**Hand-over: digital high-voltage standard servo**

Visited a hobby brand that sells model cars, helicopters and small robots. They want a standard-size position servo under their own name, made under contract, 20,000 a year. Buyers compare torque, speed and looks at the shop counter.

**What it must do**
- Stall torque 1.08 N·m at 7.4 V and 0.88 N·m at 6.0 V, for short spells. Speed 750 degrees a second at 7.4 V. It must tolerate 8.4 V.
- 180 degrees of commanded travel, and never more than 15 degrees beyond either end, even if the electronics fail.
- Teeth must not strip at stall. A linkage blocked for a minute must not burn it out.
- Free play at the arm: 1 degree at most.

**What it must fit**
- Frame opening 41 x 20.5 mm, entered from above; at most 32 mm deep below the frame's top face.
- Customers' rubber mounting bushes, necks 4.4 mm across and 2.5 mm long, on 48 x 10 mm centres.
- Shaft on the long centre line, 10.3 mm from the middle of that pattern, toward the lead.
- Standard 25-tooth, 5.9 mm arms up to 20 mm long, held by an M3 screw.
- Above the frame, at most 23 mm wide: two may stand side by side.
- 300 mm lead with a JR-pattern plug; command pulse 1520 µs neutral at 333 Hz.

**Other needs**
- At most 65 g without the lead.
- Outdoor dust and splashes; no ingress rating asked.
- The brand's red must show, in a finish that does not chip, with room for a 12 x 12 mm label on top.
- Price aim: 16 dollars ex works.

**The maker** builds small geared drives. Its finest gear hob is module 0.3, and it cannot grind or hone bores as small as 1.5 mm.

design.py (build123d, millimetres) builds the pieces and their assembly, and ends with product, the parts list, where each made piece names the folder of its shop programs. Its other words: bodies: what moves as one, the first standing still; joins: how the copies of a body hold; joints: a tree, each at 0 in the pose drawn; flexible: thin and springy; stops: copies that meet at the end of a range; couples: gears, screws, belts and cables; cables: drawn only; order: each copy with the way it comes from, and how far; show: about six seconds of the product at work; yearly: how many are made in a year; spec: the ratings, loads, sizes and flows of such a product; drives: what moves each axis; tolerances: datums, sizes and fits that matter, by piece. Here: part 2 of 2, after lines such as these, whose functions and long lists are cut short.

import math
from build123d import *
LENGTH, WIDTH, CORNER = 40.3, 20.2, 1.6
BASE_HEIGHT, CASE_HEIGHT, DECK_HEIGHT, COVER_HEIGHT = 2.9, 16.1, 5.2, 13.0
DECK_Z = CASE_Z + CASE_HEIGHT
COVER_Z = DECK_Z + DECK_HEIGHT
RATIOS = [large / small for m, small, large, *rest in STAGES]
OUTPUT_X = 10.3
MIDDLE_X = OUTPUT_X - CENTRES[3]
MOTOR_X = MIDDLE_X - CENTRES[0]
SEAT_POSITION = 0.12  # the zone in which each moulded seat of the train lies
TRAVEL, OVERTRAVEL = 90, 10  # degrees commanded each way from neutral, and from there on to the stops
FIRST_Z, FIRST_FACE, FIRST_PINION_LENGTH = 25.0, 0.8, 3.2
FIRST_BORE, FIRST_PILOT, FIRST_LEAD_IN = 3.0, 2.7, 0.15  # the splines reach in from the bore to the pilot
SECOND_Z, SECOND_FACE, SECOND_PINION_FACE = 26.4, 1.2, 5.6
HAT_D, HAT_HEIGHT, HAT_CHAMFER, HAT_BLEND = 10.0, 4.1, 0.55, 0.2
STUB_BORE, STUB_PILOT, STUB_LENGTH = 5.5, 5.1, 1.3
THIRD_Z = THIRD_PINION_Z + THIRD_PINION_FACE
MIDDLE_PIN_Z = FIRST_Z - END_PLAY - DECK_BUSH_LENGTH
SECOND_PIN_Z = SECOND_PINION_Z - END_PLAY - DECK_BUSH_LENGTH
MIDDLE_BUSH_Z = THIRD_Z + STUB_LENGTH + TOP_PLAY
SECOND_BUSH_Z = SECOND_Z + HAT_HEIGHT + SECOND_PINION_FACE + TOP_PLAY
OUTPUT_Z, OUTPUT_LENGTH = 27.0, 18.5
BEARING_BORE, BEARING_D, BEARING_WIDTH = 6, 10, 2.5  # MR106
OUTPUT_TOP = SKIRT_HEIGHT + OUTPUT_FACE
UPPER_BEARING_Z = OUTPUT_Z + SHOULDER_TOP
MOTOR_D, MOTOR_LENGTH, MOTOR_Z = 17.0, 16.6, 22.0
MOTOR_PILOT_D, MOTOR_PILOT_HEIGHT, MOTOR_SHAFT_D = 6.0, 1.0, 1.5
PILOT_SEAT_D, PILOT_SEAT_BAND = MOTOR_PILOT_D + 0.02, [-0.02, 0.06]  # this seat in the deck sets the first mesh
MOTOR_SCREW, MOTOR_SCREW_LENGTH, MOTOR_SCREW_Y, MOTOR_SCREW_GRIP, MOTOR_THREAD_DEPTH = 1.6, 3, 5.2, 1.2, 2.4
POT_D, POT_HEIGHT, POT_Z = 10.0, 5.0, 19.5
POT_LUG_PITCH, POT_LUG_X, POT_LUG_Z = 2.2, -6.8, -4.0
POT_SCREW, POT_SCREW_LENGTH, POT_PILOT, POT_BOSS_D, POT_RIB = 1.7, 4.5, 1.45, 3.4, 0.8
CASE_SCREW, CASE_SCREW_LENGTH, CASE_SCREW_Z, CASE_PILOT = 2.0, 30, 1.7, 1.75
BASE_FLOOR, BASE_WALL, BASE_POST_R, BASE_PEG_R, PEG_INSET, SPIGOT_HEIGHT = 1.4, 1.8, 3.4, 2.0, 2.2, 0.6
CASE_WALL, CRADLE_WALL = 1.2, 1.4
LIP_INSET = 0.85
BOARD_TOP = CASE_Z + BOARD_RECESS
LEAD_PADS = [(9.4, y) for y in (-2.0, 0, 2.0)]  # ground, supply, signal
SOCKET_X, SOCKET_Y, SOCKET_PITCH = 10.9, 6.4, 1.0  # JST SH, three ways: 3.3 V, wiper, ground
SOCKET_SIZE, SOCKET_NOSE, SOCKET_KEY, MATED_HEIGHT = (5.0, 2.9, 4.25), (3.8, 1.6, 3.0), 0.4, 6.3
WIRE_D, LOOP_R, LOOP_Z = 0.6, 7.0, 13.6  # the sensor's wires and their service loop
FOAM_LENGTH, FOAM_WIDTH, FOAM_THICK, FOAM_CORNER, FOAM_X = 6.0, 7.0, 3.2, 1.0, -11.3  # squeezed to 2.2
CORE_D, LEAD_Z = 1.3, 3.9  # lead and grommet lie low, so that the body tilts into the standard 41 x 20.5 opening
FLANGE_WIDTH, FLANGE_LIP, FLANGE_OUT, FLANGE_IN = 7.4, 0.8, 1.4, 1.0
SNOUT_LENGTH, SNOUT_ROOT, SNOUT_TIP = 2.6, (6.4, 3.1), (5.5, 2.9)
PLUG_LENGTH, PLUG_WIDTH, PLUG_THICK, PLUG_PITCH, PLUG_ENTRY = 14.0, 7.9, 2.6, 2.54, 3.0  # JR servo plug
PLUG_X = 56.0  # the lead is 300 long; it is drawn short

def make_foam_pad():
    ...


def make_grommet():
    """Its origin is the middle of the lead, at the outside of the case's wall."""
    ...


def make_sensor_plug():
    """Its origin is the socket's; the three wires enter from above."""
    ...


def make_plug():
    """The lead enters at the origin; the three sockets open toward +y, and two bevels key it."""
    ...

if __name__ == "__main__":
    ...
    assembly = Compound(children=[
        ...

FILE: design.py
        Location((SOCKET_X, SOCKET_Y, BOARD_TOP)) * make_sensor_plug(),  # Sensor plug-1
        Location((FOAM_X, 0, BASE_FLOOR)) * make_foam_pad(),  # Foam pad-1
        Location((LENGTH / 2, 0, LEAD_Z)) * make_grommet(),  # Grommet-1
        Location((PLUG_X, 0, 0), -90) * make_plug(),  # Plug-1
    ])

UP, DOWN = [0, 0, 1], [0, 0, -1]
MOTOR_NAME = "coreless DC motor 17 x 17, 7.4 V, 21000 rpm, 2.25 ohm, 9.5 mNm at 3 A, knurled 1.5 shaft"
POT_NAME = "servo potentiometer 5 k, 220 degrees, 3 mm shaft with two flats"
BEARING_NAME = "ball bearing MR106 6 x 10 x 2.5"


def lead_core(k, colour):
    """One core of the flat lead, from its hole in the board through the grommet to the plug; k is -1, 0 or 1 across the lead."""
    x, y = LEAD_PADS[k + 1]
    wall = LENGTH / 2
    twisted = lambda z, angle: [k * CORE_D * math.cos(math.radians(angle)), z + k * CORE_D * math.sin(math.radians(angle))]
    return {"d": CORE_D, "finish": colour, "through": [
        ["case", [x, y, BOARD_TOP], [0.8, 0, 1]],
        ["case", [x + 3, (y + k * CORE_D) / 2, BOARD_TOP + 1.5], [1, -0.1 * k, 0]],
        ["case", [wall - CASE_WALL - FLANGE_IN, k * CORE_D, LEAD_Z], [1, 0, 0]],
        ["case", [wall + FLANGE_OUT + SNOUT_LENGTH, k * CORE_D, LEAD_Z], [1, 0, 0]],
        ["case", [wall + 11, *twisted(4.0, 40)], [1, 0, -0.08]],
        ["case", [wall + 18, *twisted(2.9, 50)], [1, 0, -0.15]],
        ["case", [PLUG_X - 8, *twisted(1.6, 15)], [1, 0, -0.08]],
        *[["case", [PLUG_X + inside, k * PLUG_PITCH, PLUG_THICK / 2], [1, 0, 0]] for inside in (0, PLUG_ENTRY)]]}


def sensor_wire(k, colour):
    """From the plug round the potentiometer to its lug: 33 to 35 long, so the plug reaches 20 out of the case while the board is held aside."""
    x, z = SOCKET_X + k * SOCKET_PITCH, LOOP_Z - k * (WIRE_D + 0.1)
    loop = [["case", [OUTPUT_X + LOOP_R * math.cos(a), LOOP_R * math.sin(a), z], [math.sin(a), -math.cos(a), 0]] for a in map(math.radians, (0, -45, -90, -130))]
    return {"d": WIRE_D, "finish": colour, "through": [
        ["case", [x, SOCKET_Y, BOARD_TOP + MATED_HEIGHT], UP],
        ["case", [OUTPUT_X + LOOP_R * math.cos(math.radians(50)), LOOP_R * math.sin(math.radians(50)), z], [1, -0.6, 0]],
        *loop,
        ["case", [OUTPUT_X + POT_LUG_X + 0.4, k * POT_LUG_PITCH, POT_Z + POT_LUG_Z - 0.15], [0.15 * k, 1, 0.8]]]}


def hinge(name, body, x, z, **more):
    return {"name": name, "type": "hinge", "on": "case", "moves": body, "at": [x, 0, z], "axis": UP, **more}


def seat(x, z, **more):
    """The tolerance of a moulded seat that places an axis of the train."""
    return {"at": [x, 0, z], "position": SEAT_POSITION, **more}


def forming_thread(d, pitch, length):
    return [{"male": True, "d": d, "pitch": -pitch, "from": [0, 0, 0], "to": [0, 0, -length]}]


product = {
    "name": "Digital high-voltage standard servo",
    "yearly": 20000,
    "pieces": {
        "Bottom cover": {"folder": "bottom_cover", "material": "PA6-GF30", "finish": "black plastic"},
        "Middle case": {"folder": "middle_case", "material": "aluminium 6063-T6", "finish": "#9c1218 anodised aluminium"},
        "Gear deck": {"folder": "gear_deck", "material": "PA6-GF30", "finish": "black plastic"},
        "Top cover": {"folder": "top_cover", "material": "PA6-GF30", "finish": "black plastic"},
        "Motor pinion": {"folder": "motor_pinion", "material": "brass C360", "finish": "brass"},
        "First wheel": {"folder": "first_wheel", "material": "aluminium 7075-T6", "finish": "nickel"},
        "Second wheel": {"folder": "second_wheel", "material": "aluminium 7075-T6", "finish": "nickel"},
        "Third wheel": {"folder": "third_wheel", "material": "aluminium 7075-T6", "finish": "nickel"},
        "Output gear": {"folder": "output_gear", "material": "aluminium 7075-T6", "finish": "nickel"},
        "First pinion": {"folder": "first_pinion", "material": "case-hardening steel 16MnCr5", "finish": "steel"},
        "Second pinion": {"folder": "second_pinion", "material": "case-hardening steel 16MnCr5", "finish": "steel"},
        "Third pinion": {"folder": "third_pinion", "material": "case-hardening steel 16MnCr5", "finish": "steel"},
        "Pin bush": {"folder": "pin_bush", "material": "brass C360", "finish": "brass"},
        "Deck bush": {"folder": "deck_bush", "material": "brass C360", "finish": "brass"},
        "Sensor coupler": {"folder": "sensor_coupler", "material": "acetal (POM)", "finish": "white plastic", "flexible": True},
        "Control board": {"folder": "control_board", "material": "FR4", "finish": "green plastic"},
        "Foam pad": {"folder": "foam_pad", "material": "foam", "finish": "dark grey foam"},
        "Grommet": {"folder": "grommet", "material": "rubber NBR", "finish": "black rubber"},
        "Motor": {"bought": MOTOR_NAME, "material": "steel", "finish": "zinc steel", "grams": 20,
                  "threads": [{"male": False, "d": MOTOR_SCREW, "pitch": 0.35, "from": [0, y, 0], "to": [0, y, -MOTOR_THREAD_DEPTH]} for y in (-MOTOR_SCREW_Y, MOTOR_SCREW_Y)]},
        "Motor rotor": {"bought": MOTOR_NAME, "material": "steel", "finish": "copper", "grams": 2.5},
        "Potentiometer": {"bought": POT_NAME, "material": "PBT-GF30", "finish": "blue plastic", "grams": 1.3},
        "Potentiometer shaft": {"bought": POT_NAME, "material": "brass", "finish": "brass", "grams": 0.9},
        "Sensor socket": {"bought": "JST SH header BM03B-SRSS-TB, 3 ways at 1.0", "material": "PA6", "finish": "white plastic", "grams": 0.08},
        "Sensor plug": {"bought": "JST SH housing SHR-03V-S, crimped to the potentiometer's 30 AWG wires", "material": "PBT-GF30",
                        "finish": "white plastic", "grams": 0.05},
        "Bearing inner ring": {"bought": BEARING_NAME, "material": "bearing steel 100Cr6", "finish": "steel", "grams": 0.2},
        "Bearing outer ring": {"bought": BEARING_NAME, "material": "bearing steel 100Cr6", "finish": "steel", "grams": 0.4},
        "O-ring": {"bought": "ORING 6x1", "material": "rubber NBR", "finish": "black rubber"},
        "Stop pin": {"bought": "half-length grooved pin 2 x 6, ISO 8741, quenched and tempered", "material": "alloy steel 42CrMo4", "finish": "steel", "grams": 0.15},
        "Middle pin": {"bought": "hardened and ground needle 1.5 x 13.8", "material": "bearing steel 100Cr6", "finish": "steel", "grams": 0.19},
        "Second pin": {"bought": "hardened and ground needle 1.5 x 10.6", "material": "bearing steel 100Cr6", "finish": "steel", "grams": 0.15},
        "Case screw": {"bought": "thread-forming screw 2 x 30, 3.2 pan head, cross recess", "material": "steel", "finish": "blackened steel", "grams": 0.75,
                       "threads": forming_thread(CASE_SCREW, 0.6, CASE_SCREW_LENGTH)},
        "Motor screw": {"bought": "pan head screw M1.6 x 3 to ISO 7045, with a locking patch", "material": "steel", "finish": "blackened steel", "grams": 0.1,
                        "threads": [{"male": True, "d": MOTOR_SCREW, "pitch": 0.35, "from": [0, 0, 0], "to": [0, 0, -MOTOR_SCREW_LENGTH]}]},
        "Potentiometer screw": {"bought": "thread-forming screw 1.7 x 4.5, 3.2 pan head, cross recess", "material": "steel", "finish": "zinc steel", "grams": 0.13,
                                "threads": forming_thread(POT_SCREW, 0.5, POT_SCREW_LENGTH)},
        "Plug": {"bought": "JR servo plug, 3 sockets at 2.54, 3 A, crimped to its 22 AWG lead", "material": "PA6", "finish": "black plastic", "grams": 0.5},
    },
    # The seats of deck and cover are measured from the middle pin's; the wheels' splined holes centre on the tips of the stubs
    "tolerances": {
        "Gear deck": {"datums": [[0, WIDTH / 2 - LIP_INSET / 2, DECK_HEIGHT], [MIDDLE_X, 0, MIDDLE_PIN_Z - DECK_Z + 1], [OUTPUT_X + BEARING_BORE / 2, 0, OUTPUT_Z - DECK_Z + 1]],
                      "features": [seat(MIDDLE_X, MIDDLE_PIN_Z - DECK_Z + 1), seat(MOTOR_X, SECOND_PIN_Z - DECK_Z + 1), seat(OUTPUT_X, OUTPUT_Z - DECK_Z + 1, d=BEARING_BORE),
                                   seat(MOTOR_X, MOTOR_Z - DECK_Z + MOTOR_PILOT_HEIGHT / 2, d=PILOT_SEAT_D, size=PILOT_SEAT_BAND)]},
        "Top cover": {"datums": [[0, WIDTH / 2 - LIP_INSET / 2, 0], [MIDDLE_X, 0, MIDDLE_BUSH_Z - COVER_Z + 1], [OUTPUT_X, 0, UPPER_BEARING_Z - COVER_Z + 1]],
                      "features": [seat(x, z - COVER_Z + 1) for x, z in ((MIDDLE_X, MIDDLE_BUSH_Z), (MOTOR_X, SECOND_BUSH_Z), (OUTPUT_X, UPPER_BEARING_Z))]},
        "First wheel": {"features": [{"at": [0, 0, FIRST_FACE / 2], "d": FIRST_BORE, "size": "H7"}]},
        "Second wheel": {"features": [{"at": [0, 0, HAT_HEIGHT - STUB_LENGTH / 2], "d": STUB_BORE, "size": "H7"}]},
        "Third wheel": {"features": [{"at": [0, 0, STUB_LENGTH / 2], "d": STUB_BORE, "size": "H7"}]},
    },
    "bodies": {
        "case": ["Middle case-1"],
        "output": ["Output gear-1", "Stop pin-1", "Bearing outer ring-1", "Bearing inner ring-2", "Sensor coupler-1", "Potentiometer shaft-1"],
        "third gear": ["Third wheel-1", "Third pinion-1"],
        "second gear": ["Second wheel-1", "Second pinion-1"],
        "first gear": ["First wheel-1", "First pinion-1"],
        "rotor": ["Motor rotor-1", "Motor pinion-1"],
    },
    # The upper bearing is shut in between the output gear's shoulder and the cover
    "joins": [
        ["Motor pinion-1", "Motor rotor-1", "press"],
        ["First pinion-1", "First wheel-1", "press"],
        ["Second pinion-1", "Second wheel-1", "press"],
        ["Third pinion-1", "Third wheel-1", "press"],
        ["Stop pin-1", "Output gear-1", "press"],
        ["Bearing outer ring-1", "Output gear-1", "press"],
        ["Sensor coupler-1", "Output gear-1", "press"],
        ["Sensor coupler-1", "Potentiometer shaft-1", "clamp"],
        ["Deck bush-1", "Gear deck-1", "press"],
        ["Deck bush-2", "Gear deck-1", "press"],
        ["Middle pin-1", "Deck bush-1", "press"],
        ["Second pin-1", "Deck bush-2", "press"],
        ["Pin bush-1", "Top cover-1", "press"],
        ["Pin bush-2", "Top cover-1", "press"],
        ["Motor-1", "Middle case-1", "glue"],
        ["Sensor socket-1", "Control board-1", "solder"],
        ["Sensor plug-1", "Sensor socket-1", "press"],
        ["Control board-1", "Motor-1", "solder"],
        ["Foam pad-1", "Bottom cover-1", "glue"],
    ],
    "joints": [
        hinge("output", "output", OUTPUT_X, OUTPUT_Z + OUTPUT_TOP, range=[-TRAVEL, TRAVEL]),
        hinge("third gear", "third gear", MIDDLE_X, THIRD_Z),
        hinge("second gear", "second gear", MOTOR_X, SECOND_Z + HAT_HEIGHT),
        hinge("first gear", "first gear", MIDDLE_X, FIRST_Z + FIRST_FACE),
        hinge("rotor", "rotor", MOTOR_X, MOTOR_Z),
    ],
    "stops": [{"joint": "output", "at": end, "between": ["Stop pin-1", "Top cover-1"]} for end in (-TRAVEL - OVERTRAVEL, TRAVEL + OVERTRAVEL)],
    "couples": [
        {"follows": "third gear", "drive": "output", "ratio": -RATIOS[3], "between": ["Third pinion-1", "Output gear-1"]},
        {"follows": "second gear", "drive": "third gear", "ratio": -RATIOS[2], "between": ["Second pinion-1", "Third wheel-1"]},
        {"follows": "first gear", "drive": "second gear", "ratio": -RATIOS[1], "between": ["First pinion-1", "Second wheel-1"]},
        {"follows": "rotor", "drive": "first gear", "ratio": -RATIOS[0], "between": ["Motor pinion-1", "First wheel-1"]},
    ],
    # At 7.4 V the winding and 0.15 ohm of bridge, shunt and lead pass 3.1 A, held to 3; with gears that pass on 70%: 9.5 mN m x 162 x 0.7 = 1.08 N m at stall
    # 21000 rpm / 162 = 777 degrees a second. With the motor held, teeth and pins leave 0.8 degree of play at the output
    # After 2 s of overload the controller cuts back to 0.9 A, which holds 0.32 N m for good with 1.8 W in the winding
    "drives": [{"joint": "output", "by": ["Motor-1", "Motor rotor-1"], "rated": 0.88, "peak": 1.08, "speed": 750, "brake": False}],
    # Supply: 6.0 to 7.4 V (8.4 at most), 3 A at stall, from the receiver by the red and brown cores to J1
    # Logic: 3.3 V, 5 mA, from the regulator U2
    # Command: 1520 us neutral at 333 Hz, by the orange core to J1 and the controller U1
    # Motor: the H-bridge Q1 to Q4 with its gate driver U3 drives and brakes it, and U1 limits the current in the shunt R1 to 3 A; its tabs are soldered in at J2
    # Potentiometer: 3.3 V, wiper and ground by three wires and a keyed plug to J3 and U1's converter
    # There is no brake and no stop button: the servo stops when its supply is cut
    "cables": [lead_core(-1, "#6b3524 plastic"), lead_core(0, "#d8322c plastic"), lead_core(1, "#f08a2a plastic"),
               sensor_wire(-1, "red plastic"), sensor_wire(0, "white plastic"), sensor_wire(1, "black plastic")],
    # The lead is threaded through the grommet and soldered to the board on the bench; the potentiometer comes wired, and is plugged in before the board goes in.
    # Both pins are pressed in while an anvil can still back the deck. The potentiometer is set to neutral before the output gear goes on; the gears are greased.
    # The plug comes crimped to the lead
    "order": [
        {"group": "first gear", "steps": [{"put": ["First wheel-1"]}, {"put": ["First pinion-1"], "from": UP, "travel": 5}]},
        {"group": "second gear", "steps": [{"put": ["Second wheel-1"]}, {"put": ["Second pinion-1"], "from": UP, "travel": 5}]},
        {"group": "third gear", "steps": [{"put": ["Third wheel-1"]}, {"put": ["Third pinion-1"], "from": DOWN, "travel": 5}]},
        {"group": "output gear", "steps": [{"put": ["Output gear-1"]}, {"put": ["Stop pin-1"], "from": UP, "travel": 16},
                                           {"put": ["Sensor coupler-1"], "from": DOWN, "travel": 8},
                                           {"put": ["Bearing outer ring-1", "Bearing inner ring-1"], "from": DOWN, "travel": 5}]},
        {"group": "motor", "steps": [{"put": ["Motor-1", "Motor rotor-1"]}, {"put": ["Motor pinion-1"], "from": UP, "travel": 5}]},
        {"group": "top", "steps": [{"put": ["Top cover-1"]}, {"put": ["Pin bush-1", "Pin bush-2"], "from": DOWN, "travel": 16}]},
        {"group": "bottom", "steps": [{"put": ["Bottom cover-1"]}, {"put": ["Foam pad-1"], "from": UP, "travel": 5}]},
        {"group": "board", "steps": [{"put": ["Control board-1"]}, {"put": ["Sensor socket-1"], "from": UP, "travel": 3},
                                     {"put": ["Sensor plug-1"], "from": UP, "travel": 5}]},
        {"put": ["Gear deck-1"]},
        {"put": ["Deck bush-1", "Deck bush-2"], "from": UP, "travel": 10},
        {"put": ["@first gear"], "path": [[0, 0, 0.6], [0, -20, 0]]},
        {"put": ["Middle pin-1"], "from": UP, "travel": 10},
        {"put": ["Second pin-1"], "from": UP, "travel": 12},
        {"put": ["@motor"], "from": DOWN, "travel": 12},
        {"put": ["Motor screw-1", "Motor screw-2"], "from": UP, "travel": 12},
        {"put": ["Potentiometer-1", "Potentiometer shaft-1"], "from": DOWN, "travel": 32},
        {"put": ["Potentiometer screw-1", "Potentiometer screw-2"], "from": DOWN, "travel": 22},
        {"put": ["Middle case-1"], "from": DOWN, "travel": 20},
        {"put": ["@board", "Grommet-1"], "from": DOWN, "travel": 12},
        {"put": ["@second gear"], "from": UP, "travel": 14},
        {"put": ["@output gear"], "from": UP, "travel": 14},
        {"put": ["@third gear"], "from": UP, "travel": 20},
        {"put": ["Bearing inner ring-2", "Bearing outer ring-2"], "from": UP, "travel": 12},
        {"put": ["O-ring-1"], "from": UP, "travel": 8},
        {"put": ["@top"], "from": UP, "travel": 24},
        {"put": ["@bottom"], "from": DOWN, "travel": 6},
        {"put": [f"Case screw-{k}" for k in (1, 2, 3, 4)], "from": DOWN, "travel": 34},
        {"put": ["Plug-1"], "from": [1, 0, 0], "travel": 10},
    ],
    "show": [{"move": {"output": 80}, "seconds": 1.2}, {"move": {"output": -80}, "seconds": 2.0},
             {"move": {"output": 45}, "seconds": 1.4}, {"move": {"output": 0}, "seconds": 1.0}],
    "spec": {"grams": 57, "volts": 7.4, "loads": [{"joint": "output", "newton_metres": 1.08}]},
}
